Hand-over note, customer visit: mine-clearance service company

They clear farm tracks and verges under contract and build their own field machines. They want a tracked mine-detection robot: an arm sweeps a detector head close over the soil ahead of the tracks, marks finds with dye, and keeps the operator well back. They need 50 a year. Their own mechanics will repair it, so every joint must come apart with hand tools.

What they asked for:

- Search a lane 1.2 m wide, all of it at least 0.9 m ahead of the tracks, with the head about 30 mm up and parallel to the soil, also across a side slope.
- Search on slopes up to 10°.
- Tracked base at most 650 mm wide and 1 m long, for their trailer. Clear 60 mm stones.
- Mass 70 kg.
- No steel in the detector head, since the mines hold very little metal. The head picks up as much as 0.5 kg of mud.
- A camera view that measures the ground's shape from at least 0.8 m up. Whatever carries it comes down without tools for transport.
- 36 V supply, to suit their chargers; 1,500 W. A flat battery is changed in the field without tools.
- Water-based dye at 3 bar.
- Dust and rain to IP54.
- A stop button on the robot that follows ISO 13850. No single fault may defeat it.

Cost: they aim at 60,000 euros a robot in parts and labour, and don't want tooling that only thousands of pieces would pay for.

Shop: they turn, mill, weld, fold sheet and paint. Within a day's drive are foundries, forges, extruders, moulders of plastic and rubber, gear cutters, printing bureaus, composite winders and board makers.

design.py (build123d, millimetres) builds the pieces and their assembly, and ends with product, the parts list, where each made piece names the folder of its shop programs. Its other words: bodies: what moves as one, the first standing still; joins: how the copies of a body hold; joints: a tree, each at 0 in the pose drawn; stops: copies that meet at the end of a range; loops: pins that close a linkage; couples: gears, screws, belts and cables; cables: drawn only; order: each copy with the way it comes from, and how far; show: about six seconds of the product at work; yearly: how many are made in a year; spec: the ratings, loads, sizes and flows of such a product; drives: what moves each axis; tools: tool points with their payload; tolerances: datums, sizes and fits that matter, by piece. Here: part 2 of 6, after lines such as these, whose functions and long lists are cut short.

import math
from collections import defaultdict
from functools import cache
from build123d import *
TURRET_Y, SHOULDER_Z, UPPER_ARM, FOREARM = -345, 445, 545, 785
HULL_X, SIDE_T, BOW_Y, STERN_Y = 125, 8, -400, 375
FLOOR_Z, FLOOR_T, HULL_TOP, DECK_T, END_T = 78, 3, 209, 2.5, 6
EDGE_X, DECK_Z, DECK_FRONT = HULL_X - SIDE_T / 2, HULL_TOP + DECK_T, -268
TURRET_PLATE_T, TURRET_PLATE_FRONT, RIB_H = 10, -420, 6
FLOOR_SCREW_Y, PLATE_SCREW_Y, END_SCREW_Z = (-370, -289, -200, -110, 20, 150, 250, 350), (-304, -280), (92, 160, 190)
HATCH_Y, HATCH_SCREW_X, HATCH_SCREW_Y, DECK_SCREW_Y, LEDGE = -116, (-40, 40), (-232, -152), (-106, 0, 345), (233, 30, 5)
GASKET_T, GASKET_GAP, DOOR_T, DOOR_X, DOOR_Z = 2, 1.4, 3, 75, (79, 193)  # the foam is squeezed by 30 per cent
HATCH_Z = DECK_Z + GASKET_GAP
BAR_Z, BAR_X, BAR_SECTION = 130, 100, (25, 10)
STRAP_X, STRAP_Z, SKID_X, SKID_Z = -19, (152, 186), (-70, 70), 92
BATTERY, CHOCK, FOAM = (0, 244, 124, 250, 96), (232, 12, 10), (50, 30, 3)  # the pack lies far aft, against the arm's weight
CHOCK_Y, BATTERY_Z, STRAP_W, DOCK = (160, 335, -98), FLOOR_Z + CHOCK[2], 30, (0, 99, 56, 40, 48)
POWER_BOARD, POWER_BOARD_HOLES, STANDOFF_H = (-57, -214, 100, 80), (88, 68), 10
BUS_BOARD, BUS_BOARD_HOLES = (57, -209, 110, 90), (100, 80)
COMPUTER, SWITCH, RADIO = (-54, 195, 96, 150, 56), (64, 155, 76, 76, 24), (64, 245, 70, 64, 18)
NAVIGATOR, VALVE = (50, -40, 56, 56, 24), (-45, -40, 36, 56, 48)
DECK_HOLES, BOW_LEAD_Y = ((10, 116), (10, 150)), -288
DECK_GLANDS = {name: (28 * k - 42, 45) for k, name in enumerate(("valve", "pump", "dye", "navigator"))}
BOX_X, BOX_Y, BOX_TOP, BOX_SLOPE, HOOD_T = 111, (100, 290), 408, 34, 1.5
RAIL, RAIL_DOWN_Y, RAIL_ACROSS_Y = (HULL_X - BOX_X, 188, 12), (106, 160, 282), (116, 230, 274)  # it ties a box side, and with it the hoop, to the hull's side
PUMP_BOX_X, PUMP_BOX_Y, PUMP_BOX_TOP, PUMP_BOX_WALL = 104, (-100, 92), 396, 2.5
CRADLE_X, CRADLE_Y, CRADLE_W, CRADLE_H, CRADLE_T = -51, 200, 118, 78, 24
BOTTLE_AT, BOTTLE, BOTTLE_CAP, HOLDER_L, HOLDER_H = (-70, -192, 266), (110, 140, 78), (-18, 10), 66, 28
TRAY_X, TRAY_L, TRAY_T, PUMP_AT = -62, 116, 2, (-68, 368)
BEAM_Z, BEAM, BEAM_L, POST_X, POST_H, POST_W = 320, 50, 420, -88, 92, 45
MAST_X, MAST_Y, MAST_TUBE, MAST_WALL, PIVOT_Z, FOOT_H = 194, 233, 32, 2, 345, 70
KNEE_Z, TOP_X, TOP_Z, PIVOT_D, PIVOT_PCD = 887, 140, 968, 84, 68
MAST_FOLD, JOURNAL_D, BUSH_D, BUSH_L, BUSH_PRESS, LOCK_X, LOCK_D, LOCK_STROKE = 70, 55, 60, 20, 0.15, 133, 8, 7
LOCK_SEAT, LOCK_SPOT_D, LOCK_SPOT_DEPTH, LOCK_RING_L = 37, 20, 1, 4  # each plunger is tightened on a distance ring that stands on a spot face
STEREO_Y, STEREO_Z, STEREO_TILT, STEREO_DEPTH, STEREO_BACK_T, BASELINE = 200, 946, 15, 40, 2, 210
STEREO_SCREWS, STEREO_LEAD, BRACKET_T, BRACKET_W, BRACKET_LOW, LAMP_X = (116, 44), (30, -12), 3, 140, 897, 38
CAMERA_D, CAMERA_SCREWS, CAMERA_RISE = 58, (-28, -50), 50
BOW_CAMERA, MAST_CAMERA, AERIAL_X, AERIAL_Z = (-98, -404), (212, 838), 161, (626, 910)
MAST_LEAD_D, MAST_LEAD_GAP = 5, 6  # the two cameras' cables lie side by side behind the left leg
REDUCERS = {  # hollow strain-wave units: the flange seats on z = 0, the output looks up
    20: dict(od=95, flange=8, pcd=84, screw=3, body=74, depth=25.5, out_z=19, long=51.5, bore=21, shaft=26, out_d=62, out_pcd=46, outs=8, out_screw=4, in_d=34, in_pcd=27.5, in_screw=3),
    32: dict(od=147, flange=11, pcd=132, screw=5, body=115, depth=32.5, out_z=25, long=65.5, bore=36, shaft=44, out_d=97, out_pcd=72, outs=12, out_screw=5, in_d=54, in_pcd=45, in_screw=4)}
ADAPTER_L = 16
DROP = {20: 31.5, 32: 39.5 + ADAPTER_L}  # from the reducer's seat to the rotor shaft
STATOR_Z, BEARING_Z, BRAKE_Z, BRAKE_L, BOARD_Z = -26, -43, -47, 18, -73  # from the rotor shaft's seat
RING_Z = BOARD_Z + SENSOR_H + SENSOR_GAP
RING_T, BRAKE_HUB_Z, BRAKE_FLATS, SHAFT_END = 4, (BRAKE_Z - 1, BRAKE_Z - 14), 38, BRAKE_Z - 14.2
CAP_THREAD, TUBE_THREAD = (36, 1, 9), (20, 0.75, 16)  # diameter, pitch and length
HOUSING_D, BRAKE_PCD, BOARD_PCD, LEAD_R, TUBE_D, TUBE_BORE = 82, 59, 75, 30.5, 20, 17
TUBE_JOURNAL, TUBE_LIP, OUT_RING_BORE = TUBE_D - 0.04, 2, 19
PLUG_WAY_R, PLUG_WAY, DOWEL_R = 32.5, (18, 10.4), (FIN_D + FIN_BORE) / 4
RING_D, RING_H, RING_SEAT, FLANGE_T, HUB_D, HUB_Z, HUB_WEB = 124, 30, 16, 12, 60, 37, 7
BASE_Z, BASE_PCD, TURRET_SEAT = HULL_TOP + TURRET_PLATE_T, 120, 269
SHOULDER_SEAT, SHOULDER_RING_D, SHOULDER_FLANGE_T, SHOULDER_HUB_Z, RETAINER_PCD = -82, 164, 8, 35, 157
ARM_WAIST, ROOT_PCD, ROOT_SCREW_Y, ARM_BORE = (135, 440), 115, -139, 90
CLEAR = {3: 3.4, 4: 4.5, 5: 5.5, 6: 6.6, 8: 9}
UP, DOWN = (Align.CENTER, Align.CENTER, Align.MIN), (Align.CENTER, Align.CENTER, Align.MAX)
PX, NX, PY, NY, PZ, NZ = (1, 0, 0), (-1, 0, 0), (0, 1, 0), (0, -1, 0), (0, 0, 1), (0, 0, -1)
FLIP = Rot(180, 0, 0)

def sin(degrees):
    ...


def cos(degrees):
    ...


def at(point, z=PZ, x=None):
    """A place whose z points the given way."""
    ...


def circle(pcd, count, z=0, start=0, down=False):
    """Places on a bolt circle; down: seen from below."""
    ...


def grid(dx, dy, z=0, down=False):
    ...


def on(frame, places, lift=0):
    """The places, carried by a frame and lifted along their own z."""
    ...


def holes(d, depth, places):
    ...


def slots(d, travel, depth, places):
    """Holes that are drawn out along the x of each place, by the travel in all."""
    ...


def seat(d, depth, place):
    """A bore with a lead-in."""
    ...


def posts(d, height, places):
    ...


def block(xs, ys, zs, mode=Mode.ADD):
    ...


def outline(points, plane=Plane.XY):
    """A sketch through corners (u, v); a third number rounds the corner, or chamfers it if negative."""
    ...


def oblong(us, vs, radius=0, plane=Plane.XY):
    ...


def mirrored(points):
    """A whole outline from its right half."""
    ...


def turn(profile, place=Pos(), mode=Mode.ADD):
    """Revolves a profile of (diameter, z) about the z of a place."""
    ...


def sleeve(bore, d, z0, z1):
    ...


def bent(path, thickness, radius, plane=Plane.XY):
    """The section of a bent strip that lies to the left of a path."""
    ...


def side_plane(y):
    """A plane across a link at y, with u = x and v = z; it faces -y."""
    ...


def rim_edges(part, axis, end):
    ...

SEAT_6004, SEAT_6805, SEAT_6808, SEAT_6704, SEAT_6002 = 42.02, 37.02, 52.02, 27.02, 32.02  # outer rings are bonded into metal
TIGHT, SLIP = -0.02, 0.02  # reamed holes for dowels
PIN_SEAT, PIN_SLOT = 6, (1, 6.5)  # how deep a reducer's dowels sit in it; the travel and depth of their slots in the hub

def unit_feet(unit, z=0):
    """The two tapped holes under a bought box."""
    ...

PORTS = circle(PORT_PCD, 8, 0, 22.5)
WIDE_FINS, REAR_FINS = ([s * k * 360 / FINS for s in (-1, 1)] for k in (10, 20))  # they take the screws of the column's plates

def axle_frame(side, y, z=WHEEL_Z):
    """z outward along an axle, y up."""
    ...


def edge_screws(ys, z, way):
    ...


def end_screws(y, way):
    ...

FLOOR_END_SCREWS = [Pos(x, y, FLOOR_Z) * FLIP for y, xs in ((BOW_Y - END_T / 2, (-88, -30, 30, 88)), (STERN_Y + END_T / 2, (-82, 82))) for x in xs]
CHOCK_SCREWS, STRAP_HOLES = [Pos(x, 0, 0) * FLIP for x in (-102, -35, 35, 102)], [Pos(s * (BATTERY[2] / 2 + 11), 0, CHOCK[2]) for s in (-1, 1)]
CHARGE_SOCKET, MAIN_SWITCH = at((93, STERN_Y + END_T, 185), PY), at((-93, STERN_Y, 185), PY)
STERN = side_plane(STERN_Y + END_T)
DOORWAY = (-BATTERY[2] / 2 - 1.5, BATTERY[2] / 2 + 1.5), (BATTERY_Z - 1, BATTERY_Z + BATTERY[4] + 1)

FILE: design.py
DOOR_SCREWS = [at((s * (DOOR_X - 5.5), STERN_Y + END_T, z), PY) for s in (-1, 1) for z in (104, 160)]


def make_stern_plate():
    with BuildPart() as plate:
        block((-HULL_X, HULL_X), (STERN_Y, STERN_Y + END_T), (FLOOR_Z, HULL_TOP))
        holes(CLEAR[4], END_T, end_screws(STERN_Y + END_T, PY))
        holes(12, END_T, [CHARGE_SOCKET])  # M12 x 1.5
        holes(22.3, END_T, [MAIN_SWITCH * Pos(0, 0, END_T)])
        extrude(oblong(*DOORWAY, 3, STERN), END_T, mode=Mode.SUBTRACT)
        holes(4, END_T, DOOR_SCREWS)
        holes(3, 8, FLOOR_END_SCREWS[4:])
    return plate.part


def make_battery_door():
    """It comes off by four thumb screws, and the pack slides out aft."""
    with BuildPart() as door:
        extrude(oblong((-DOOR_X, DOOR_X), DOOR_Z, 4, STERN.offset(-GASKET_GAP)), -DOOR_T)
        holes(CLEAR[4], DOOR_T, on(Pos(), DOOR_SCREWS, GASKET_GAP + DOOR_T))
    return door.part


def make_door_gasket():
    with BuildPart() as gasket:
        extrude(oblong((-DOOR_X, DOOR_X), DOOR_Z, 4, STERN), -GASKET_T)
        extrude(oblong(*DOORWAY, 3, STERN), -GASKET_T, mode=Mode.SUBTRACT)
        holes(CLEAR[4], GASKET_T, on(Pos(), DOOR_SCREWS, GASKET_T))
    return gasket.part


def make_door_pad():
    """It presses the pack into its dock."""
    with BuildPart() as pad:
        Box(80, 40, 15, align=DOWN)
    return pad.part


def make_main_switch():
    """Its body seats on z = 0, inside the plate."""
    with BuildPart() as switch:
        turn([(0, -38), (46, -38, 4), (46, 0), (22, 0), (22, 14, -1), (0, 14)])
        block((-9, 9), (-3, 3), (14, 30))  # its key
        posts(8, 12, [Pos(x, 0, -50) for x in (-11, 11)])
    return switch.part


BOW_FACE = BOW_Y - END_T
BAR_SCREWS = [at((s * BAR_X, BOW_FACE - RIB_H, BAR_Z), NY) for s in (-1, 1)]
STRAP_SCREWS = [at((STRAP_X, BOW_FACE, z), NY) for z in STRAP_Z]
PLATE_SCREWS = edge_screws(PLATE_SCREW_Y, BASE_Z, PZ) + [Pos(x, BOW_FACE - 2, BASE_Z) for x in (-104, 104)]
SKID_SCREWS = [at((x, BOW_FACE, SKID_Z), NY) for x in SKID_X]
SPARE_HOLES = [at((s * x, BOW_FACE, 190), NY) for s in (-1, 1) for x in (82, 98)]
MOUNT_SCREWS = ([at((s * x, BOW_FACE - rise, z), NY) for s in (-1, 1) for x, z, rise in ((102, 171, 0), (72, 171, RIB_H), (80, 148, 0))]
                + [at((x, BOW_FACE, z), NY) for x, z in ((8, 186), (8, 150), (35, 168))])  # they close the holes for other kit


def make_bow_plate():
    ribs = side_plane(BOW_FACE)
    with BuildPart() as plate:
        block((-HULL_X, HULL_X), (BOW_FACE, BOW_Y), (FLOOR_Z, HULL_TOP))
        extrude(outline(mirrored([(114, BAR_Z - 12, 2), (114, 199, 3.5), (HULL_X, 199), (HULL_X, HULL_TOP)]), ribs), RIB_H)
        extrude(outline(mirrored([(43, 141, 3.5), (43, 182, 6), (27, 199, 6)]), ribs), RIB_H, mode=Mode.SUBTRACT)
        for s in (-1, 1):  # a pocket on each side of each brace
            extrude(outline([(s * 49, 141, 3.5), (s * 106, 141, 3.5), (s * 49, 184, 3.5)], ribs), RIB_H, mode=Mode.SUBTRACT)
            extrude(outline([(s * 109, 148, 3.5), (s * 109, 199, 3.5), (s * 41, 199, 3.5)], ribs), RIB_H, mode=Mode.SUBTRACT)
        holes(CLEAR[4], END_T, end_screws(BOW_FACE, NY))
        holes(6, END_T + RIB_H, BAR_SCREWS)
        holes(4, 8, on(Pos(), PLATE_SCREWS[-2:], -TURRET_PLATE_T))
        holes(4, END_T, STRAP_SCREWS + SKID_SCREWS + SPARE_HOLES)
        holes(3, END_T + RIB_H, MOUNT_SCREWS)
        holes(3, 8, FLOOR_END_SCREWS[:4])
    return plate.part


def make_cross_bar():
    with BuildPart() as bar:
        block((-114, 114), (-BAR_SECTION[0] / 2, BAR_SECTION[0] / 2), (0, BAR_SECTION[1]))
        holes(CLEAR[6], BAR_SECTION[1], [Pos(s * BAR_X, 0, BAR_SECTION[1]) for s in (-1, 1)])
    return bar.part


def make_bow_pad():
    with BuildPart() as pad:
        extrude(outline([(-18, -27, 2), (18, -27, 2), (18, 27, 2), (-6, 27, 4), (-18, 12, 4)]), 5)
        holes(CLEAR[4], 5, [Pos(0, z - sum(STRAP_Z) / 2, 5) for z in STRAP_Z])
    return pad.part


SKID_PATH = ([(BOW_FACE + 26, FLOOR_Z - FLOOR_T - 4), (BOW_FACE, FLOOR_Z - FLOOR_T - 4), (BOW_FACE, SKID_Z + 13)], 3, 3)


def make_skid():
    with BuildPart() as skid:
        extrude(bent(*SKID_PATH, Plane.YZ), 112, both=True)
        holes(CLEAR[4], 3, on(Pos(), SKID_SCREWS, 3))
    return skid.part


BASE_SCREWS = circle(BASE_PCD, 8, 0, 22.5, down=True)
BOW_CAMERA_FRAME = at((*BOW_CAMERA, BASE_Z + CAMERA_RISE), NY, PX)
BOW_GLAND = Pos(BOW_CAMERA[0], BOW_LEAD_Y, BASE_Z)
CAMERA_FEET = [at((0, -CAMERA_RISE, z), NY) for z in CAMERA_SCREWS]

LEDGE_SCREWS, LEDGE_HATCH_SCREWS = ([Pos(x, y, LEDGE[2]) for x in xs] for xs, y in (((-70, 70), 10), (HATCH_SCREW_X, -7.5)))
REAR_LEDGE, FRONT_LEDGE = Pos(0, HATCH_Y, HULL_TOP - LEDGE[2]), Pos(0, DECK_FRONT, HULL_TOP - LEDGE[2]) * Rot(0, 0, 180)


def make_turret_plate():
    with BuildPart() as plate:
        extrude(outline(mirrored([(HULL_X, TURRET_PLATE_FRONT, 10), (HULL_X, DECK_FRONT)]), Plane.XY.offset(HULL_TOP)), TURRET_PLATE_T)
        seat(100.05, TURRET_PLATE_T, Pos(0, TURRET_Y, BASE_Z))
        holes(CLEAR[6], TURRET_PLATE_T, on(Pos(0, TURRET_Y, HULL_TOP), BASE_SCREWS))
        holes(11, 6.5, on(Pos(0, TURRET_Y, HULL_TOP), BASE_SCREWS))
        holes(CLEAR[4], TURRET_PLATE_T, PLATE_SCREWS + on(FRONT_LEDGE, LEDGE_SCREWS, TURRET_PLATE_T) + on(BOW_CAMERA_FRAME, CAMERA_FEET, TURRET_PLATE_T))
        holes(8, 2, on(BOW_CAMERA_FRAME, CAMERA_FEET, TURRET_PLATE_T))
        holes(12, TURRET_PLATE_T, [BOW_GLAND])  # M12 x 1.5
        extrude(oblong((74, 112), (BOW_Y + 6, DECK_FRONT - 22), 9, Plane.XY.offset(HULL_TOP)), 6, mode=Mode.SUBTRACT)
    return plate.part


BOX_FEET = [at((s * (BOX_X - SIDE_T / 2), y, DECK_Z), NZ) for s in (-1, 1) for y in (125, 195, 265)]
PUMP_BOX_FEET = [at((s * (PUMP_BOX_X - 8), y, DECK_Z), NZ) for s in (-1, 1) for y in (PUMP_BOX_Y[0] + 8, PUMP_BOX_Y[1] - 8)]
TRAY_FEET = [at((x, BOTTLE_AT[1] + y, HATCH_Z)) for x in (TRAY_X - 41, TRAY_X + 41) for y in (-45, 45)]
DECK_UNITS = {"Computer": COMPUTER, "Network switch": SWITCH, "Radio": RADIO, "Navigation unit": NAVIGATOR, "Dye valve": VALVE}
HATCH_SCREWS, HATCH_END_SCREWS = edge_screws(HATCH_SCREW_Y, HATCH_Z, PZ), [p for ledge in (FRONT_LEDGE, REAR_LEDGE) for p in on(ledge, LEDGE_HATCH_SCREWS, HATCH_Z - HULL_TOP)]


def make_deck():
    """Computer and radio stand on it in thermal paste; it leads their heat into the hull's and the box's thick sides."""
    with BuildPart() as deck:
        block((-HULL_X, HULL_X), (HATCH_Y, STERN_Y + END_T), (HULL_TOP, DECK_Z))
        holes(CLEAR[4], DECK_T, edge_screws(DECK_SCREW_Y + RAIL_DOWN_Y, DECK_Z, PZ) + on(Pos(), BOX_FEET + PUMP_BOX_FEET, DECK_T) + on(REAR_LEDGE, LEDGE_SCREWS, DECK_T) + [p for unit in DECK_UNITS.values() for p in unit_feet(unit, HULL_TOP)])
        holes(25, DECK_T, [Pos(x, y, DECK_Z) for x, y in DECK_HOLES])
        holes(12.2, DECK_T, [Pos(x, y, DECK_Z) for x, y in DECK_GLANDS.values()])
    return deck.part


def make_hatch():
    """No lead passes through it. Eight screws, 86 apart at most, squeeze its gasket all round. With the bottle unstrapped it lifts off, and opens the way to all fuses."""
    with BuildPart() as hatch:
        block((-HULL_X, HULL_X), (DECK_FRONT + 0.5, HATCH_Y - 0.5), (HATCH_Z - DECK_T, HATCH_Z))
        holes(CLEAR[4], DECK_T, HATCH_SCREWS + HATCH_END_SCREWS + TRAY_FEET)
    return hatch.part


def make_hatch_gasket():
    plane = Plane.XY.offset(HULL_TOP)
    with BuildPart() as gasket:
        extrude(oblong((-HULL_X, HULL_X), (DECK_FRONT + 0.5, HATCH_Y - 0.5), 0, plane), GASKET_T)
        extrude(oblong((12 - HULL_X, HULL_X - 12), (DECK_FRONT + 14, HATCH_Y - 14), 4, plane), GASKET_T, mode=Mode.SUBTRACT)
        holes(CLEAR[4], HATCH_Z - HULL_TOP, HATCH_END_SCREWS)
        extrude([oblong((s * (EDGE_X - 2.5), s * (HULL_X + 5)), (y - 2.5, y + 2.5), 2, plane) for s in (-1, 1) for y in HATCH_SCREW_Y], GASKET_T, mode=Mode.SUBTRACT)
    return gasket.part


def make_hatch_ledge():
    with BuildPart() as ledge:
        Box(*LEDGE, align=UP)
        holes(4, LEDGE[2], LEDGE_SCREWS + LEDGE_HATCH_SCREWS)
    return ledge.part


def make_battery():
    _, _, length, width, height = BATTERY
    with BuildPart() as pack:
        extrude(oblong((-length / 2, length / 2), (-width / 2, width / 2), 8), height)
        fillet(rim_edges(pack, Axis.Z, -1), 5)
        block((-20, 20), (-width / 2 - 12, -width / 2), (10, 30))  # its blind-mate plug
        grip = [(0, 54), (0, 80), (-8, 80), (-8, 90, 3), (-32, 90, 5), (-32, 54, 5)]  # four fingers hook behind its lip
        extrude(outline([(width / 2 + p[0], *p[1:]) for p in grip], Plane.YZ), 45, both=True, mode=Mode.SUBTRACT)
    return pack.part


def make_battery_dock():
    _, _, length, width, height = DOCK
    with BuildPart() as dock:
        extrude(oblong((-length / 2, length / 2), (-width / 2, width / 2), 4), height)
        block((-20.3, 20.3), (width / 2 - 12.5, width / 2), (CHOCK[2] + 9.7, CHOCK[2] + 30.3), Mode.SUBTRACT)
        holes(4, 8, unit_feet((0, 0, length, width, height)))
    return dock.part


STRAP_TOP = BATTERY[4] + 2  # it squeezes the foam by a third
BATTERY_STRAP = (mirrored([(-BATTERY[2] / 2 - 18, 0), (-BATTERY[2] / 2 - 0.5, 0), (-BATTERY[2] / 2 - 0.5, STRAP_TOP)]), 2, 2)


def make_battery_strap():
    """Two of them form the tunnel in which the pack slides."""
    with BuildPart() as strap:
        extrude(bent(*BATTERY_STRAP, Plane.XZ), STRAP_W / 2, both=True)
        holes(CLEAR[4], 2, on(Pos(), STRAP_HOLES, 2 - CHOCK[2]))
    return strap.part


def make_battery_chock():
    """A rib across the floor; two of the three carry the pack clear of it."""
    with BuildPart() as chock:
        Box(*CHOCK, align=UP)
        holes(4, CHOCK[2], CHOCK_SCREWS + STRAP_HOLES)
    return chock.part


def make_foam_pad():
    with BuildPart() as pad:
        Box(*FOAM, align=DOWN)
    return pad.part


def make_power_board():
    with BuildPart() as board:
        block((-POWER_BOARD[2] / 2, POWER_BOARD[2] / 2), (-POWER_BOARD[3] / 2, POWER_BOARD[3] / 2), (0, 1.6))
        holes(3.2, 1.6, grid(*POWER_BOARD_HOLES, 1.6))
    return board.part


def make_bus_board():
    with BuildPart() as board:
        Box(*BUS_BOARD[2:], 1.6, align=UP)
        holes(3.2, 1.6, grid(*BUS_BOARD_HOLES, 1.6))
    return board.part


# ================================================================ Deck boxes and marking kit

BOX_CORNERS = [(BOX_Y[0], DECK_Z), (BOX_Y[0], BOX_TOP - BOX_SLOPE), (BOX_Y[0] + BOX_SLOPE, BOX_TOP), (BOX_Y[1], BOX_TOP), (BOX_Y[1], DECK_Z)]
HOOD = (BOX_CORNERS, HOOD_T, 3)
HOOD_SCREWS = [at((s * (BOX_X - SIDE_T / 2), y, z), way) for s in (-1, 1) for y, z, way in ((BOX_Y[0], 240, NY), (BOX_Y[0], 350, NY), (160, BOX_TOP, PZ), (265, BOX_TOP, PZ), (BOX_Y[1], 240, PY))]
BEAM_SCREWS = [at((s * (BOX_X - SIDE_T / 2), BOX_Y[1], BEAM_Z + z), PY) for s in (-1, 1) for z in (-12, 12)]
DRUM_SCREWS = circle(66.5, 6, 0, 30, down=True)
CRADLE_SCREWS = [at((CRADLE_X + x, CRADLE_Y, BOX_TOP + HOOD_T), NZ) for x in (-35, 35)]
STOP_BUTTON, RESET_BUTTON = (at((x, BOX_Y[1] + HOOD_T, 378), PY) for x in (45, 6))
BOX_GLANDS = [at((x, BOX_Y[1] + HOOD_T, z), PY) for x, z in ((-28, 380), (72, 380), (92, 380), (92, 358))]


RAIL_SCREWS = [at((RAIL[0] / 2, y - sum(BOX_Y) / 2, 0), PX) for y in RAIL_ACROSS_Y]


def rail_frame(side):
    """The right rail is the left one turned over."""
    return Pos(side * (BOX_X + RAIL[0] / 2), sum(BOX_Y) / 2, DECK_Z + RAIL[2] / 2) * Rot(0, 90 - 90 * side, 0)


def make_box_rail():
    """A push of 300 N on the hoop's top pulls its end screw with 620 N, and leaves the deck unbent."""
    with BuildPart() as rail:
        Box(*RAIL)
        holes(CLEAR[5], RAIL[0], RAIL_SCREWS)
        holes(CLEAR[4], RAIL[2], [rail_frame(1).inverse() * Pos(EDGE_X, y, DECK_Z + RAIL[2]) for y in RAIL_DOWN_Y])
    return rail.part


def box_spare_holes(side):
    """A row ahead of the hoop's drum, closed by set screws."""
    return [at((side * BOX_X, 184, 315 + 26 * k), (side, 0, 0)) for k in range(4)]


def make_box_side():
    with BuildPart() as plate:
        extrude(outline([(*p, 3.5 * (0 < k < 4)) for k, p in enumerate(BOX_CORNERS)], Plane.YZ.offset(BOX_X - SIDE_T)), SIDE_T)
        holes(CLEAR[5], SIDE_T, on(axle_frame(1, MAST_Y, PIVOT_Z) * Pos(0, 0, BOX_X - SIDE_T), DRUM_SCREWS))
        holes(4, 12, [p for p in BOX_FEET + HOOD_SCREWS + BEAM_SCREWS if p.position.X > 0])
        holes(5, SIDE_T, on(rail_frame(1), RAIL_SCREWS, -RAIL[0]))
        holes(4, SIDE_T, box_spare_holes(1))
    return plate.part


def make_box_hood():
    with BuildPart() as hood:
        extrude(bent(*HOOD, Plane.YZ), BOX_X + 3, both=True)
        holes(CLEAR[4], HOOD_T, on(Pos(), HOOD_SCREWS + BEAM_SCREWS + CRADLE_SCREWS, HOOD_T))
        holes(22.3, HOOD_T, [STOP_BUTTON, RESET_BUTTON])
        holes(12, HOOD_T, BOX_GLANDS)
    return hood.part


def make_stop_button():
    with BuildPart() as button:
        turn([(0, -47), (21, -47), (21, -13), (22, -13), (22, 0), (29.5, 0), (29.5, 11, -1), (14, 11), (14, 20), (30, 20), (30, 39, 6), (0, 39)])
    return button.part


def make_reset_button():
    with BuildPart() as button:
        turn([(0, -35), (21, -35), (21, -13), (22, -13), (22, 0), (28, 0), (28, 3, -1), (16, 3), (16, 5, 1), (0, 5)])
    return button.part


def make_gland():
    with BuildPart() as gland:
        turn([(6.5, -7), (12, -7), (12, 0), (16, 0), (16, 4), (13, 4), (13, 6), (15, 6), (15, 14, 3), (6.5, 14)])
    return gland.part


PUMP_SCREWS = [at((PUMP_AT[0] + x, PUMP_BOX_Y[0], PUMP_AT[1]), PY) for x in (-20, 20)]
PUMP_GLANDS = [at((PUMP_AT[0] + x, PUMP_BOX_Y[0], PUMP_AT[1]), NY) for x in (62, 84)]
PUMP_LID_SCREWS = [Pos(p.position.X, p.position.Y, PUMP_BOX_TOP) for p in PUMP_BOX_FEET]


def make_pump_box():
    xs, ys, wall = (-PUMP_BOX_X, PUMP_BOX_X), PUMP_BOX_Y, PUMP_BOX_WALL
    with BuildPart() as box:
        extrude(oblong(xs, ys, 8, Plane.XY.offset(DECK_Z)), PUMP_BOX_TOP - DECK_Z)
        for s in (-1, 1):
            for y in (ys[0] + 40, ys[1] - 40):  # side lugs on gussets
                extrude(outline([(s * (PUMP_BOX_X - 1), 318), (s * (PUMP_BOX_X + 22), 358), (s * (PUMP_BOX_X + 22), 366), (s * (PUMP_BOX_X - 1), 366)], side_plane(y + 9)), 18)
                holes(8, 40, [Pos(s * (PUMP_BOX_X + 12), y, 366)])
        extrude(oblong((xs[0] + wall, xs[1] - wall), (ys[0] + wall, ys[1] - wall), 5, Plane.XY.offset(DECK_Z)), PUMP_BOX_TOP - DECK_Z, mode=Mode.SUBTRACT)
        posts(12, 18, [p * FLIP for p in PUMP_BOX_FEET + PUMP_LID_SCREWS])
        holes(3.4, 15, PUMP_BOX_FEET + PUMP_LID_SCREWS)
        holes(CLEAR[4], wall, on(Pos(), PUMP_SCREWS, wall))
        holes(12.4, wall, PUMP_GLANDS)
        block((-3, 3), (ys[1] - wall, ys[1]), (DECK_Z, DECK_Z + 2), Mode.SUBTRACT)  # a leak of dye drains outside the hull
    return box.part

def make_pump_box_lid():
    xs, ys = (-PUMP_BOX_X, PUMP_BOX_X), PUMP_BOX_Y

    def rim(offset, radius, z):
        return oblong((xs[0] - offset, xs[1] + offset), (ys[0] - offset, ys[1] + offset), radius, Plane.XY.offset(PUMP_BOX_TOP + z))
    with BuildPart() as lid:
        extrude(rim(4, 10, -4), 12)
        chamfer(rim_edges(lid, Axis.Z, -1), 3)
        extrude(rim(-14, 8, 3), 5, mode=Mode.SUBTRACT)
        extrude(rim(0.4, 8, -4), 4, mode=Mode.SUBTRACT)
        holes(4.6, 8, on(Pos(), PUMP_LID_SCREWS, 8))
        holes(8.6, 3.5, on(Pos(), PUMP_LID_SCREWS, 8))
    return lid.part


PUMP_FEET = [Pos(x, 0, 0) * FLIP for x in (-20, 20)]


def make_pump():
    with BuildPart() as pump:
        extrude(oblong((-38, 38), (-17, 17), 14), 58)
        fillet(rim_edges(pump, Axis.Z, -1), 8)
        block((-4, 4), (-20, 20), (40, 60), Mode.SUBTRACT)
        holes(4, 8, PUMP_FEET)
    return pump.part


def make_bottle():
    length, width, height = BOTTLE
    with BuildPart() as bottle:
        Box(length, width, height, align=UP)
        fillet(bottle.edges(), 16)
        posts(28, 9, [Pos(*BOTTLE_CAP, height)])  # the neck is on top, so that vent and filler stay above the dye
    return bottle.part


def make_bottle_cap():
    with BuildPart() as cap:
        turn([(28, 0), (34, 0), (34, 11, 2), (8, 11), (8, 14), (0, 14), (0, 8), (28, 8)])
    return cap.part


TRAY_TOP = BOTTLE_AT[2] - 2 * TRAY_T
TRAY = ([(TRAY_X - 50, HATCH_Z), (TRAY_X - 30, HATCH_Z), (TRAY_X - 30, TRAY_TOP), (TRAY_X + 30, TRAY_TOP), (TRAY_X + 30, HATCH_Z), (TRAY_X + 50, HATCH_Z)], TRAY_T, 2)
HOLDER = ([(-BOTTLE[0] / 2 - TRAY_T - 0.3, HOLDER_H), (-BOTTLE[0] / 2 - TRAY_T - 0.3, -TRAY_T), (BOTTLE[0] / 2, -TRAY_T)], TRAY_T, 2)
BAND_X, BAND_W = TRAY_X + 12, 22


def make_bottle_tray():
    with BuildPart() as tray:
        extrude(bent(*TRAY, side_plane(BOTTLE_AT[1])), TRAY_L / 2, both=True)
        holes(CLEAR[4], TRAY_T, on(Pos(), TRAY_FEET, TRAY_T))
    return tray.part


def make_bottle_holder():
    """Its cheek keeps the bottle off the track."""
    with BuildPart() as holder:
        extrude(bent(*HOLDER, Plane.XZ), HOLDER_L / 2, both=True)
    return holder.part


def make_bottle_band():
    """A webbing strap round bottle and tray."""
    inside = outline(mirrored([(TRAY_L / 2, -2 * TRAY_T), (BOTTLE[1] / 2, 10, 16), (BOTTLE[1] / 2, BOTTLE[2], 16)]), Plane.YZ)
    with BuildPart() as band:
        extrude(offset(inside, 1.5, mode=Mode.PRIVATE), BAND_W / 2, both=True)
        extrude(inside, BAND_W / 2, both=True, mode=Mode.SUBTRACT)
    return band.part


def make_cradle():
    """The elbow lies between its horns when the hoop is folded and the arm laid back."""
    half, high = CRADLE_W / 2, CRADLE_H
    with BuildPart() as cradle:
        extrude(outline(mirrored([(half - 8, 0), (half, 20, 6), (half, high, 4), (half - 14, high, 3), (half - 26, high - 18, 8)])), CRADLE_T)
        extrude(outline(mirrored([(half - 7, 18, 5.5), (half - 7, high - 8, 5.5), (half - 22, high - 25, 8)]), Plane.XY.offset(CRADLE_T)), -18, mode=Mode.SUBTRACT)
        holes(4, 12, [at((x, 0, CRADLE_T / 2), NY) for x in (-35, 35)])
        holes(4.5, 7, [at((s * half, y, CRADLE_T / 2), (s, 0, 0)) for s in (-1, 1) for y in (26, 38, 50)])
    return cradle.part


def make_cradle_pad():
    with BuildPart() as pad:
        extrude(oblong((-8, 8), (-CRADLE_T / 2, CRADLE_T / 2), 1.5), 3)
    return pad.part


POST_FEET = [Pos(POST_X + x, BOX_Y[1] + HOOD_T + BEAM / 2, BEAM_Z + BEAM / 2) for x in (-38, 38)]


def make_mast_stop():
    """The cross beam on which the mast's feet lie when the hoop is folded aft."""
    y, half = BOX_Y[1] + HOOD_T, BEAM / 2
    with BuildPart() as beam:
        extrude(oblong((y, y + BEAM), (BEAM_Z - half, BEAM_Z + half), 4, Plane.YZ), BEAM_L / 2, both=True)
        extrude(oblong((y + 3, y + BEAM - 3), (BEAM_Z - half + 3, BEAM_Z + half - 3), 1, Plane.YZ), BEAM_L / 2, both=True, mode=Mode.SUBTRACT)
        holes(CLEAR[4], 3, on(Pos(), BEAM_SCREWS, HOOD_T + 3))
        holes(8, 3, on(Pos(), BEAM_SCREWS, HOOD_T + BEAM))  # way for screw and key
        holes(6, 3, POST_FEET)
    return beam.part


def make_tube_plug():
    with BuildPart() as plug:
        extrude(oblong((-BEAM / 2, BEAM / 2), (-BEAM / 2, BEAM / 2), 4), 3)
        extrude(oblong((-22.04, 22.04), (-22.04, 22.04), 2), -12)  # tight in the tube
        extrude(oblong((-19, 19), (-19, 19), 2), -12, mode=Mode.SUBTRACT)
    return plug.part


CAMERA_POST = ([(-47, 0), (-23, 0), (-23, POST_H - 3), (23, POST_H - 3), (23, 0), (47, 0)], 3, 4.5)


def make_camera_post():
    with BuildPart() as post:
        extrude(bent(*CAMERA_POST, Plane.XZ), POST_W / 2, both=True)
        holes(CLEAR[4], 3, [Pos(x, 0, 3) for x in (-38, 38)] + [Pos(0, z - sum(CAMERA_SCREWS) / 2, POST_H) for z in CAMERA_SCREWS])
    return post.part


# ================================================================ Mast and cameras

FOOT_X = MAST_X - MAST_TUBE / 2
HUB_X = FOOT_X - 14
DRUM_X = HUB_X - 0.2
MAST_DRUM = [(JOURNAL_D + 0.4, BOX_X, -0.5), (76, BOX_X, -1), (76, DRUM_X, -0.5), (BUSH_D, DRUM_X, -0.5), (BUSH_D, DRUM_X - BUSH_L), (JOURNAL_D + 0.4, DRUM_X - BUSH_L)]
MAST_HUB = [(46, LOCK_X - 9, -0.5), (JOURNAL_D - 0.05, LOCK_X - 9, -1), (JOURNAL_D - 0.05, HUB_X), (76, HUB_X), (PIVOT_D, HUB_X + 4), (PIVOT_D, FOOT_X, -1), (46, FOOT_X, -0.5)]
PIVOT_SCREWS = [Rot(0, 0, a) * Pos(PIVOT_PCD / 2, 0, FOOT_X + 10) for a in (-10, 30, 150, 190, 230, 270, 310)]
STOP_PINS = [Rot(0, 0, s * (90 - MAST_FOLD / 2)) * Pos(PIVOT_PCD / 2, 0, DRUM_X) for s in (1, -1)]  # one hole serves on the left, the other on the right
STOP_SLOT_W, STOP_SLOT_ANGLE = 5.2, MAST_FOLD - 1.9
LOCK = at((0, 0, LOCK_X), NX)
LOCK_SPOT, LOCK_HEXAGON = LOCK * Pos(0, 0, LOCK_SEAT + LOCK_SPOT_DEPTH), LOCK_SEAT + LOCK_RING_L


def make_mast_drum():
    """The hoop's hub turns in it, and an index plunger in its front holds the hoop upright or folded."""
    with BuildPart() as drum:
        turn(MAST_DRUM)
        holes(5, 15, on(Pos(0, 0, BOX_X), DRUM_SCREWS))
        holes(4 + TIGHT, 7, STOP_PINS)
        holes(16, 14, on(LOCK, [Pos()], 38))  # M16 x 1.5
        holes(LOCK_SPOT_D, LOCK_SPOT_DEPTH, [LOCK_SPOT])
    return drum.part


def make_mast_hub():
    with BuildPart() as hub:
        turn(MAST_HUB)
        holes(5, FOOT_X - HUB_X, on(Pos(), PIVOT_SCREWS, -10))
        holes(LOCK_D + SLIP, 8, [Rot(0, 0, a) * LOCK * Pos(0, 0, JOURNAL_D / 2) for a in (0, MAST_FOLD, 180 - MAST_FOLD, 180)])
        with BuildSketch(Plane.XY.offset(HUB_X)):  # the stop pin runs in it
            SlotArc(Edge.make_circle(PIVOT_PCD / 2, start_angle=90 - STOP_SLOT_ANGLE / 2, end_angle=90 + STOP_SLOT_ANGLE / 2), STOP_SLOT_W)
        extrude(amount=FOOT_X - HUB_X, mode=Mode.SUBTRACT)
    return hub.part


def make_index_plunger():
    """z runs outward from the hoop's axis."""
    with BuildPart() as body:
        turn([(LOCK_D + 0.04, 28.2), (16, 28.2, -0.8), (16, LOCK_HEXAGON), (LOCK_D + 0.04, LOCK_HEXAGON)])
        with BuildSketch(Plane.XY.offset(LOCK_HEXAGON)):
            RegularPolygon(9.5, 6, major_radius=False)
            Circle(LOCK_D / 2 + 0.02, mode=Mode.SUBTRACT)
        extrude(amount=5)
    return body.part


def make_index_plunger_pin():
    with BuildPart() as pin:
        turn([(0, 21.5), (LOCK_D - 0.02, 21.5, -0.8), (LOCK_D - 0.02, 46), (18, 46), (18, 49), (30, 52, 1.5), (30, 58, 2), (0, 58)])
    return pin.part


def make_mast_foot():
    with BuildPart() as foot:
        with BuildSketch(Plane.XY.offset(FOOT_X)) as plate:
            Circle(PIVOT_D / 2)
            Rectangle(42, FOOT_H, align=(Align.CENTER, Align.MIN))
            fillet([v for v in plate.vertices() if 0 < v.Y < FOOT_H - 1 and abs(v.X) < 22], 8)
        extrude(amount=10)
        extrude(outline(mirrored([(21, -21, 20), (21, FOOT_H)]), Plane.XY.offset(FOOT_X)), MAST_TUBE)
        holes(22, 6, [Pos(0, 0, FOOT_X + MAST_TUBE)])
        holes(3.5, 3, [Pos(x, 24, FOOT_X + MAST_TUBE) for x in (-10, 10)])
        holes(22, 48, [at((0, FOOT_H, MAST_X), PY)])  # under the leg
        holes(CLEAR[5], 10, PIVOT_SCREWS)
    return foot.part


KNEE_L, KNEE_ANGLE = math.hypot(MAST_X - TOP_X, TOP_Z - KNEE_Z), math.degrees(math.atan2(MAST_X - TOP_X, TOP_Z - KNEE_Z))
MAST_CUTS = {"leg": (KNEE_Z - PIVOT_Z - FOOT_H, 0, KNEE_ANGLE / 2), "knee": (KNEE_L, KNEE_ANGLE / 2, 45 - KNEE_ANGLE / 2), "top": (2 * TOP_X, 45 - KNEE_ANGLE / 2, 45 - KNEE_ANGLE / 2)}  # length and mitres
BRACKET_SCREW_X = (-45, 45)


def make_mast_tube(which):
    """Along z, with the inside of the hoop toward -x."""
    (length, start, end), half = MAST_CUTS[which], MAST_TUBE / 2
    with BuildPart() as tube:
        extrude(oblong((-half, half), (-half, half), 4, Plane.XY.offset(-20)), length + 40)
        extrude(oblong((MAST_WALL - half, half - MAST_WALL), (MAST_WALL - half, half - MAST_WALL), 4 - MAST_WALL, Plane.XY.offset(-20)), length + 40, mode=Mode.SUBTRACT)
        split(bisect_by=Plane((0, 0, 0), z_dir=(sin(start), 0, cos(start))))
        split(bisect_by=Plane((0, 0, length), z_dir=(sin(end), 0, -cos(end))))
        if which == "top":
            holes(7, MAST_WALL, [at((half, 0, TOP_X + x), PX) for x in BRACKET_SCREW_X])
    return tube.part


STEREO = at((0, STEREO_Y, STEREO_Z), (0, -cos(STEREO_TILT), -sin(STEREO_TILT)), PX)  # on the bracket's face; z is the line of sight
BAR_TOP = TOP_Z + MAST_TUBE / 2
STEREO_BRACKET = ([(MAST_Y + 16, BAR_TOP + BRACKET_T), *[(STEREO_Y - (z - STEREO_Z) * sin(STEREO_TILT) / cos(STEREO_TILT), z) for z in (BAR_TOP + BRACKET_T, BRACKET_LOW)], (MAST_Y + 44, BRACKET_LOW)], BRACKET_T, 3)
MAST_CAMERA_FRAME = at((0, *MAST_CAMERA), NY, NX)
HANGER_T = BRACKET_LOW - MAST_CAMERA[1] - CAMERA_RISE


def make_stereo_bracket():
    with BuildPart() as bracket:
        extrude(bent(*STEREO_BRACKET, Plane.YZ), BRACKET_W / 2, both=True)
        holes(CLEAR[5], BRACKET_T, [Pos(x, MAST_Y, BAR_TOP + BRACKET_T) for x in BRACKET_SCREW_X] + on(STEREO, grid(*STEREO_SCREWS)))
        holes(CLEAR[4], BRACKET_T, on(MAST_CAMERA_FRAME, CAMERA_FEET, HANGER_T + BRACKET_T))
        holes(20, BRACKET_T, [STEREO * Pos(*STEREO_LEAD)])
    return bracket.part


STEREO_OUTLINE = mirrored([(72, -42, 8), (86, -33, 10), (141, -33, 26), (141, 26, 22), (72, 44, 12)])
STEREO_FRONT = STEREO_BACK_T + STEREO_DEPTH
LENSES = [Pos(s * BASELINE / 2, -2, STEREO_FRONT) for s in (-1, 1)]
LAMPS = [Pos(s * LAMP_X, -12, STEREO_FRONT) for s in (-1, 1)]
STEREO_FACE_SCREWS = [Pos(s * 73, y, STEREO_FRONT) for s in (-1, 1) for y in (-29, 33)]


def make_stereo_housing():
    with BuildPart() as housing:
        extrude(outline(STEREO_OUTLINE, Plane.XY.offset(STEREO_BACK_T)), STEREO_DEPTH)
        chamfer(rim_edges(housing, Axis.Z, -1), 4)
        extrude(outline(mirrored([(48, -36, 7), (48, -14, 7), (72, -14, 7), (80, -26, 7), (134, -26, 20), (134, 20, 18), (80, 26, 7), (72, 14, 7), (48, 14, 7), (48, 36, 7)]), Plane.XY.offset(STEREO_BACK_T)), 26, mode=Mode.SUBTRACT)
        face = Plane.XY.offset(STEREO_FRONT)
        extrude([oblong((x - 1.7, x + 1.7), (22 - round(12 * (x / 56) ** 2), 50), 1.69, face) for x in range(-56, 57, 8)], -10, mode=Mode.SUBTRACT)  # between the fins, which end on an arch
        extrude([oblong((x - 1.7, x + 1.7), (-50, 50), 1.69, face) for x in (-64, 64)], -1.5, mode=Mode.SUBTRACT)  # seams between the middle and the wings
        holes(3, 9, STEREO_FACE_SCREWS)
        holes(44.1, STEREO_DEPTH, LENSES)
        holes(20.1, 3, LAMPS)
        holes(4, STEREO_DEPTH, LAMPS)
        holes(5, 14, grid(*STEREO_SCREWS, STEREO_BACK_T, down=True))
    return housing.part


def make_stereo_back():
    with BuildPart() as back:
        extrude(outline(STEREO_OUTLINE), STEREO_BACK_T)
        holes(CLEAR[5], STEREO_BACK_T, grid(*STEREO_SCREWS, STEREO_BACK_T))
        holes(12, STEREO_BACK_T, [Pos(*STEREO_LEAD, STEREO_BACK_T)])
    return back.part


def make_stereo_core():
    """Both imagers on one stiff carrier."""
    with BuildPart() as core:
        block((-122, 122), (-12, 8), (18, 28))
        posts(26, 16, on(Pos(0, 0, 28 - STEREO_FRONT), LENSES))
    return core.part


LENS_HOOD = [(34, -8, -0.5), (44, -8, -0.5), (44, 0), (62, 0, -0.5), (64, 4), (64, 18, -1.5), (56, 18), (46, 8), (40.1, 8), (40.1, 5), (34, 5)]
HOOD_SLIT = (5, 9, 18)  # toward the camera's middle: its width, floor and top


def make_lens_hood():
    with BuildPart() as hood:
        turn(LENS_HOOD)
        block((0, 40), (-HOOD_SLIT[0] / 2, HOOD_SLIT[0] / 2), HOOD_SLIT[1:], Mode.SUBTRACT)
    return hood.part


CAMERA_BODY = [(46, -64, -0.5), (CAMERA_D, -64, -0.5), (CAMERA_D, -12), (52, -12), (52, -5, -0.5), (46, -5, -0.5)]
CAMERA_BEZEL = [(52.1, -12, -0.4), (60, -12, -0.5), (60, 0, 3), (43, 0, -1), (43, -3), (52.1, -3)]
CAMERA_GLAND = Pos(0, 0, -82) * FLIP
CAMERA_BACK = [(7, -82), (18, -82), (CAMERA_D, -80, 14), (CAMERA_D, -64), (45.9, -64), (45.9, -59, -0.5), (40, -59), (40, -72), (7, -72)]


def make_camera_body():
    """It looks along +z and stands on -y."""
    with BuildPart() as body:
        turn(CAMERA_BODY)
        holes(4, 8, on(Pos(), CAMERA_FEET, CAMERA_D / 2 - CAMERA_RISE))
    return body.part


def make_camera_bezel():
    with BuildPart() as bezel:
        turn(CAMERA_BEZEL)
    return bezel.part


def make_camera_back():
    with BuildPart() as back:
        turn(CAMERA_BACK)
        holes(12, 10, [CAMERA_GLAND])  # M12 x 1.5
    return back.part


def make_camera_module():
    """A board camera in a ring of lamps."""
    with BuildPart() as module:
        turn([(0, -46), (30, -46), (30, -22), (45.9, -22), (45.9, -12), (18, -12), (18, -6.5), (13, -6.5), (11, -8), (0, -8)])
        posts(6, 4.5, circle(32, 8, -12))
    return module.part


def make_camera_saddle():
    with BuildPart() as saddle:
        extrude(outline(mirrored([(10, -CAMERA_RISE), (10, -38, 6), (16, -28), (16, -20)]), Plane.XY.offset(CAMERA_SCREWS[1] - 9)), CAMERA_SCREWS[0] - CAMERA_SCREWS[1] + 18)
        Cylinder(CAMERA_D / 2, 200, mode=Mode.SUBTRACT)
        holes(CLEAR[4], 30, CAMERA_FEET)
    return saddle.part


def make_camera_hanger():
    with BuildPart() as hanger:
        extrude(oblong((-64, 64), (MAST_Y - 14, MAST_Y + 42), 8, Plane.XY.offset(BRACKET_LOW)), -HANGER_T)
        for s in (-1, 1):  # two ears
            extrude(outline([(s * 40, BRACKET_LOW - 2), (s * 62, BRACKET_LOW - 2), (s * 52, BRACKET_LOW - 30, 7), (s * 36, BRACKET_LOW - 30, 7)], side_plane(MAST_Y + 8)), 10)
            holes(8, 10, [at((s * 46, MAST_Y + 8, BRACKET_LOW - 20), PY)])
        holes(CLEAR[4], HANGER_T, on(MAST_CAMERA_FRAME, CAMERA_FEET, HANGER_T))
    return hanger.part


def make_aerial():
    with BuildPart() as aerial:
        turn([(0, -34), (9, -34), (9, -8), (13, -8), (13, 0), (18, 0), (18, AERIAL_Z[1] - AERIAL_Z[0] - 14, 3), (0, AERIAL_Z[1] - AERIAL_Z[0] - 14)])
    return aerial.part


def make_aerial_tie():
    """It holds the aerial beside the left leg, and the cameras' cables behind it."""
    half, gap = MAST_TUBE / 2, MAST_X - AERIAL_X
    leads = (-MAST_LEAD_GAP / 2, half + MAST_LEAD_D / 2)
    with BuildPart() as tie:
        with BuildSketch():
            RectangleRounded(MAST_TUBE + 2.4, MAST_TUBE + 2.4, 5.2)
            with Locations((-gap, 0)):
                Circle(10.2)
                Rectangle(gap - half, 8, align=(Align.MIN, Align.CENTER))
                Circle(9, mode=Mode.SUBTRACT)
            with Locations(leads):
                SlotCenterToCenter(MAST_LEAD_GAP, MAST_LEAD_D + 2.4)
                SlotCenterToCenter(MAST_LEAD_GAP, MAST_LEAD_D, mode=Mode.SUBTRACT)
                Rectangle(MAST_LEAD_GAP + MAST_LEAD_D, MAST_LEAD_D, align=(Align.CENTER, Align.MAX), mode=Mode.SUBTRACT)
            RectangleRounded(MAST_TUBE, MAST_TUBE, 4, mode=Mode.SUBTRACT)
        extrude(amount=5)
    return tie.part


# ================================================================ The drive of turret, shoulder and elbow

def reducer_screws(size, z):
    return circle(REDUCERS[size]["pcd"], 12, z)


def output_screws(size, z):
    return circle(REDUCERS[size]["out_pcd"], REDUCERS[size]["outs"], z, 180 / REDUCERS[size]["outs"])


def output_dowels(z):
    """Two dowels clock each small joint's hub to what it carries, and share the torque."""
    return circle(REDUCERS[20]["out_pcd"], 2, z)


def reducer_dowels(z):
    """Two more clock the hub to its reducer. Its spigot centres it, so they enter slots that lie along the radius."""
    return [Rot(0, 0, 90) * place for place in output_dowels(z)]


def column_dowels(z, down=False):
    return [Rot(0, 0, angle) * Pos(DOWEL_R, 0, z) * (FLIP if down else Pos()) for angle in WIDE_FINS]


def input_screws(size, z):
    return circle(REDUCERS[size]["in_pcd"], 6, z, down=True)


def make_reducer_housing(size):
    r = REDUCERS[size]
    inner, recess, top = r["shaft"] + 0.9, r["out_d"] + 0.9, r["out_z"] - 1
    with BuildPart() as case:
        turn([(inner, -r["depth"]), (r["body"], -r["depth"], -0.8), (r["body"], 0), (r["od"], 0), (r["od"], r["flange"]), (r["body"], r["flange"]), (r["body"], top, -0.8), (recess, top), (recess, 2), (inner, 2)])
        holes(r["screw"] + 0.5, r["flange"], reducer_screws(size, r["flange"]))
    return case.part


def make_reducer_output(size):
    r = REDUCERS[size]
    with BuildPart() as disc:
        turn([(r["shaft"] + 0.9, 2.3), (r["out_d"], 2.3), (r["out_d"], r["out_z"], -0.5), (r["shaft"] + 5, r["out_z"]), (r["shaft"] + 5, r["out_z"] - 1), (r["shaft"] + 0.9, r["out_z"] - 1)])
        holes(r["out_screw"], 1.5 * r["out_screw"], output_screws(size, r["out_z"]))
        if size == 20:
            holes(4 + TIGHT, PIN_SEAT, reducer_dowels(r["out_z"]))
    return disc.part


def make_reducer_input(size):
    r = REDUCERS[size]
    low, neck = r["out_z"] + 1 - r["long"], -r["depth"] - 0.4
    with BuildPart() as shaft:
        turn([(r["bore"], low), (r["in_d"], low), (r["in_d"], neck), (r["shaft"], neck), (r["shaft"], r["out_z"] + 1, -0.5), (r["bore"], r["out_z"] + 1)])
        holes(r["in_screw"], 4.5, input_screws(size, low))
    return shaft.part


def make_stator():
    """The stack of a frameless motor 70 x 18 with its potted windings and Hall board."""
    with BuildPart() as stator:
        turn([(51, 0), (53.6, 0), (53.6, -7.5), (63, -7.5), (63, -5), (66, -5, -1.5), (66, 0), (70, 0), (70, 18), (66, 18), (66, 23, -1.5), (53.6, 23, -1.5), (53.6, 18), (51, 18)])
        for place in circle(51, 18, 9):
            with Locations(place):
                Box(2.4, 1.2, 18, mode=Mode.SUBTRACT)
    return stator.part


def make_rotor():
    with BuildPart() as rotor:
        turn(sleeve(40, 49.8, -2, 20))
        with Locations(*circle(49.8, 20, 9)):
            Box(5.4, 0.5, 22, mode=Mode.SUBTRACT)  # between the magnets
    return rotor.part


# Each encoder ring is bonded against a shoulder of a piece that is screwed home on a face, so the gap to its chip needs no setting.
# For service the board, the cable tube and the rotor cap come out to the rear in turn; brake and reducer screws then lie free.
TUBE_BEARING_Z = RING_Z + RING_T + 1  # this bearing centres the cable tube's end, and with it the output's encoder ring; the tube slides in it
ROTOR_SHAFT = [(21, 0), (34.04, 0), (34.04, 3, -0.4), (44, 3, -0.5), (44, STATOR_Z + 20), (39.97, STATOR_Z + 20), (39.97, SHAFT_END, -0.4), (CAP_THREAD[0], SHAFT_END, -0.3), (CAP_THREAD[0], SHAFT_END + CAP_THREAD[2]),
               (35, SHAFT_END + CAP_THREAD[2]), (35, SHAFT_END + 11), (33.6, SHAFT_END + 11, -0.3), (33.6, -4), (21, -4)]
CAP_NOSE = SHAFT_END + 15
ROTOR_CAP = [(25, CAP_NOSE, -0.5), (33.56, CAP_NOSE, -0.5), (33.56, SHAFT_END + 8.5), (CAP_THREAD[0], SHAFT_END + 8.5, -0.6), (CAP_THREAD[0], SHAFT_END + 3.15), (34.5, SHAFT_END + 3.15), (34.5, SHAFT_END),
             (42.4, SHAFT_END, -0.3), (42.4, RING_Z + RING_T), (39.96, RING_Z + RING_T), (39.96, RING_Z, -0.3), (37, RING_Z), (37, TUBE_BEARING_Z), (SEAT_6704, TUBE_BEARING_Z, -0.3), (SEAT_6704, TUBE_BEARING_Z + 4), (25, TUBE_BEARING_Z + 4)]


def make_rotor_shaft():
    with BuildPart() as shaft:
        turn(ROTOR_SHAFT)
        holes(CLEAR[3], 4, input_screws(20, -4))
        for s in (-1, 1):  # two flats drive the brake's hub, which stops where they end
            block((s * BRAKE_FLATS / 2, s * 25), (-10, 10), (BRAKE_HUB_Z[0], SHAFT_END), Mode.SUBTRACT)
    return shaft.part


def make_rotor_cap():
    """Its nose centres it in the rotor shaft; it keeps the brake's hub on, and carries the rotor's ring and the tube's bearing."""
    with BuildPart() as cap:
        turn(ROTOR_CAP)
        holes(2.5, 3, circle(32, 2, TUBE_BEARING_Z, down=True))  # for a pin spanner
    return cap.part


INPUT_ADAPTER = [(21, 0), (54.04, 0), (54.04, 3, -0.4), (60, 3, -0.5), (60, -6, -0.5), (34, -6), (34, -ADAPTER_L, -0.5), (21, -ADAPTER_L, -0.5)]


def make_input_adapter():
    with BuildPart() as adapter:
        turn(INPUT_ADAPTER)
        holes(CLEAR[4], 6, input_screws(32, -6))
        holes(3, 7, input_screws(20, -ADAPTER_L))
    return adapter.part


def motor_room(size):
    """The bores that a joint's housing has for board, brake, bearing, stator and reducer, from the rear."""
    r, z = REDUCERS[size], -DROP[size]
    return [(HOUSING_D, z + BOARD_Z, -0.5), (68, z + BOARD_Z, -0.5), (68, z + BRAKE_Z), (47, z + BRAKE_Z), (47, z + BEARING_Z), (SEAT_6808, z + BEARING_Z), (SEAT_6808, z + BEARING_Z + 7, -0.5), (67.6, z + BEARING_Z + 7),
            (67.6, z + STATOR_Z), (70.05, z + STATOR_Z), (70.05, -r["depth"] - 1, -0.6), (r["body"] + 0.03, -r["depth"] - 1), (r["body"] + 0.03, 0, -0.6)]


BRAKE_SCREWS, BOARD_SCREWS = circle(BRAKE_PCD, 3, BRAKE_Z, 60, down=True), circle(BOARD_PCD, 3, BOARD_Z, 60, down=True)
JOINT_HOUSING = motor_room(20) + [(RING_D, 0, -0.5), (RING_D, -FLANGE_T, -1), (HOUSING_D, -FLANGE_T)]
SHOULDER_HOUSING = motor_room(32) + [(SHOULDER_RING_D, 0, -0.5), (SHOULDER_RING_D, -SHOULDER_FLANGE_T, -1), (121, -SHOULDER_FLANGE_T), (121, -39, -1.5), (HOUSING_D, -39)]


def plug_way():
    with BuildSketch(mode=Mode.PRIVATE) as slot:
        SlotOverall(*PLUG_WAY, rotation=90)
    return slot.sketch


def motor_holes(size):
    rear = Pos(0, 0, -DROP[size])
    holes(3, 11, on(rear, BRAKE_SCREWS))
    holes(3, 9, on(rear, BOARD_SCREWS))
    extrude(rear * Pos(PLUG_WAY_R, 0, BOARD_Z) * plug_way(), STATOR_Z - BOARD_Z, mode=Mode.SUBTRACT)  # the stator's leads pass with their plugs on


@cache
def make_joint_housing():
    with BuildPart() as housing:
        turn(JOINT_HOUSING)
        holes(3, 9, reducer_screws(20, 0))
        holes(CLEAR[5], FLANGE_T, PORTS)
        holes(3 + SLIP, 7, column_dowels(-FLANGE_T, down=True))
        motor_holes(20)
    return housing.part


def make_shoulder_gear_housing():
    with BuildPart() as housing:
        turn(SHOULDER_HOUSING)
        holes(CLEAR[5], SHOULDER_FLANGE_T, reducer_screws(32, 0))
        motor_holes(32)
    return housing.part


def make_brake_body():
    with BuildPart() as body:
        turn([(43, 0), (66, 0), (66, -BRAKE_L, -0.5), (43, -BRAKE_L), (43, -6.2), (54, -6.2), (54, -2.8), (43, -2.8)])
        holes(CLEAR[3], BRAKE_L, on(Pos(0, 0, -BRAKE_Z), BRAKE_SCREWS, BRAKE_L))
        block((LEAD_R - 3, 40), (-4, 4), (0, -BRAKE_L), Mode.SUBTRACT)  # way for the leads
    return body.part


def make_brake_disc():
    with BuildPart() as disc:
        top, end = (z - BRAKE_Z for z in BRAKE_HUB_Z)
        turn([(40, top), (42.4, top), (42.4, -3), (53, -3), (53, -6), (42.4, -6), (42.4, end), (40, end)])
        for s in (-1, 1):
            block((s * (BRAKE_FLATS / 2 + 0.02), s * 20.1), (-6.3, 6.3), (top, end))
    return disc.part


def make_joint_board():
    with BuildPart() as board:
        turn(sleeve(20, HOUSING_D, 0, 1.6))
        holes(3.2, 1.6, circle(BOARD_PCD, 3, 1.6, 60))
        extrude(oblong((LEAD_R - 3.5, HOUSING_D), (-3.5, 3.5), 3), 1.6, mode=Mode.SUBTRACT)  # the leads slip in from the rim
    return board.part


def tube_ends(size):
    return RING_Z - DROP[size], (HUB_Z if size == 20 else SHOULDER_HUB_Z + 4) - TUBE_LIP


def cable_tube(size, d=TUBE_JOURNAL):
    """From the ring's seat to the thread and the nose, which seats on the lip of the hub."""
    (end, top), ring = tube_ends(size), OUT_RING_BORE - 0.04
    journal = [(d, end + RING_T), (d, top - TUBE_THREAD[2]), (TUBE_D, top - TUBE_THREAD[2])] if d < TUBE_D else [(d, end + RING_T)]
    return [(TUBE_BORE, end, -0.3), (ring, end, -0.2), (ring, end + RING_T), *journal, (TUBE_D, top - 3.9), (19.2, top - 3.5), (19.2, top, -0.2), (TUBE_BORE, top, -0.3)]


def make_cable_tube(size):
    with BuildPart() as tube:
        turn(cable_tube(size))
        end = tube_ends(size)[0]
        block((-TUBE_D, TUBE_D), (-1.5, 1.5), (end, end + 2), Mode.SUBTRACT)  # for a tubular key
    return tube.part


def hub_bore(size, top):
    """A hub's spigot in the reducer's output, its room for the input shaft, and the lip, pilot and thread for the cable tube."""
    r = REDUCERS[size]
    lip = top - TUBE_LIP
    return [(TUBE_BORE, top, -0.5), (TUBE_BORE, lip), (19.25, lip), (19.25, lip - 3), (TUBE_D, lip - 3), (TUBE_D, r["out_z"] + 2, -0.4), (r["shaft"] + 1.4, r["out_z"] + 2), (r["shaft"] + 1.4, r["out_z"] - 0.8), (r["shaft"] + 4.96, r["out_z"] - 0.8), (r["shaft"] + 4.96, r["out_z"])]


JOINT_HUB = hub_bore(20, HUB_Z) + [(HUB_D, 19, -0.5), (HUB_D, HUB_Z, -1)]
SEAL_RING = [(95.06, 0, -0.5), (RING_D, 0, -1), (RING_D, RING_H, -3), (80, RING_H, -0.6), (80, RING_H - 8.5), (76, RING_H - 8.5), (76, 19), (88, 19), (88, 12), (95.06, 12)]
RING_NOTCH = (63, 10, 24, 9)  # the radius, width, angle and height of the cut
SLEEVE_Z = (21, 33.5)  # the seal's lip runs at 25 to 27
SEAL_SLEEVE = [(125, SLEEVE_Z[0], -0.3), (130, SLEEVE_Z[0], -0.3), (130, SLEEVE_Z[1], -0.5), (125, SLEEVE_Z[1], -0.5)]
SHOULDER_HUB = hub_bore(32, SHOULDER_HUB_Z + 4) + [(125.06, 25, -0.8), (125.06, SLEEVE_Z[1]), (129.6, SLEEVE_Z[1]), (129.6, SHOULDER_HUB_Z, -1), (ARM_BORE, SHOULDER_HUB_Z), (ARM_BORE, SHOULDER_HUB_Z + 4, -0.8)]
SHOULDER_RING = [(147.06, 0, -0.5), (SHOULDER_RING_D, 0, -1), (SHOULDER_RING_D, 33, -0.5), (150, 33, -0.6), (150, 23), (145, 23), (145, 15), (116, 15), (116, 11), (147.06, 11)]
RETAINER_SCREWS, RETAINER_BORE, RETAINER_T, COUNTERSINK = circle(RETAINER_PCD, 6, 33, 15), 141, 2, 6.8
ROOT_SCREWS = [Rot(0, 0, a) * Pos(ROOT_PCD / 2, 0, 0) for a in range(75, 286, 30)]


def make_joint_hub():
    with BuildPart() as hub:
        turn(JOINT_HUB)
        holes(CLEAR[4], HUB_Z - 19, output_screws(20, HUB_Z))
        holes(4 + TIGHT, HUB_Z - 19, output_dowels(HUB_Z))
        slots(4 + SLIP, *PIN_SLOT, [place * FLIP for place in reducer_dowels(REDUCERS[20]["out_z"])])
    return hub.part


def make_seal_ring():
    with BuildPart() as ring:
        turn(SEAL_RING)
        holes(CLEAR[5], RING_H, on(Pos(), PORTS, RING_H))
        holes(9.5, RING_H - RING_SEAT, on(Pos(), PORTS, RING_H))
        radius, width, span, height = RING_NOTCH
        with BuildSketch():  # notches between the screws
            for k in range(len(PORTS)):
                SlotArc(Edge.make_circle(radius, start_angle=360 * k / len(PORTS) - span / 2, end_angle=360 * k / len(PORTS) + span / 2), width)
        extrude(amount=height, mode=Mode.SUBTRACT)
    return ring.part


def make_shoulder_hub():
    with BuildPart() as hub:
        turn(SHOULDER_HUB)
        holes(CLEAR[5], 14, output_screws(32, SHOULDER_HUB_Z + 4))
        holes(5, 10, on(Pos(), ROOT_SCREWS, SHOULDER_HUB_Z))
    return hub.part


def make_seal_sleeve():
    with BuildPart() as ring:
        turn(SEAL_SLEEVE)
    return ring.part


def make_shoulder_ring():
    with BuildPart() as ring:
        turn(SHOULDER_RING)
        holes(CLEAR[5], 4, reducer_screws(32, 15))
        holes(3, 9, RETAINER_SCREWS)
    return ring.part


def make_seal_retainer():
    with BuildPart() as ring:
        turn(sleeve(RETAINER_BORE, SHOULDER_RING_D + 2, 0, RETAINER_T))
        with Locations(*on(Pos(0, 0, RETAINER_T - 33), RETAINER_SCREWS)):  # sunk, since the upper arm sweeps 2 mm over them
            CounterSinkHole(CLEAR[3] / 2, COUNTERSINK / 2, counter_sink_angle=90)
    return ring.part


# ================================================================ Turret and shoulder

BASE_TOP = TURRET_SEAT - RING_H - 1 - BASE_Z
BASE_HUB = TURRET_SEAT - HUB_Z - BASE_Z
TURRET_BASE = [(90, -3), (100, -3, -0.6), (100, 0), (146, 0, -0.5), (146, 7, -1.5), (134, 7), (128, BASE_TOP), (HUB_D + 0.05, BASE_TOP, -0.6), (HUB_D + 0.05, BASE_HUB), (24, BASE_HUB, -1), (24, BASE_HUB - HUB_WEB, -1), (90, BASE_HUB - HUB_WEB)]

LUG_SCREWS = [at((x, -73, 13), NY) for x in (-11, 11)]
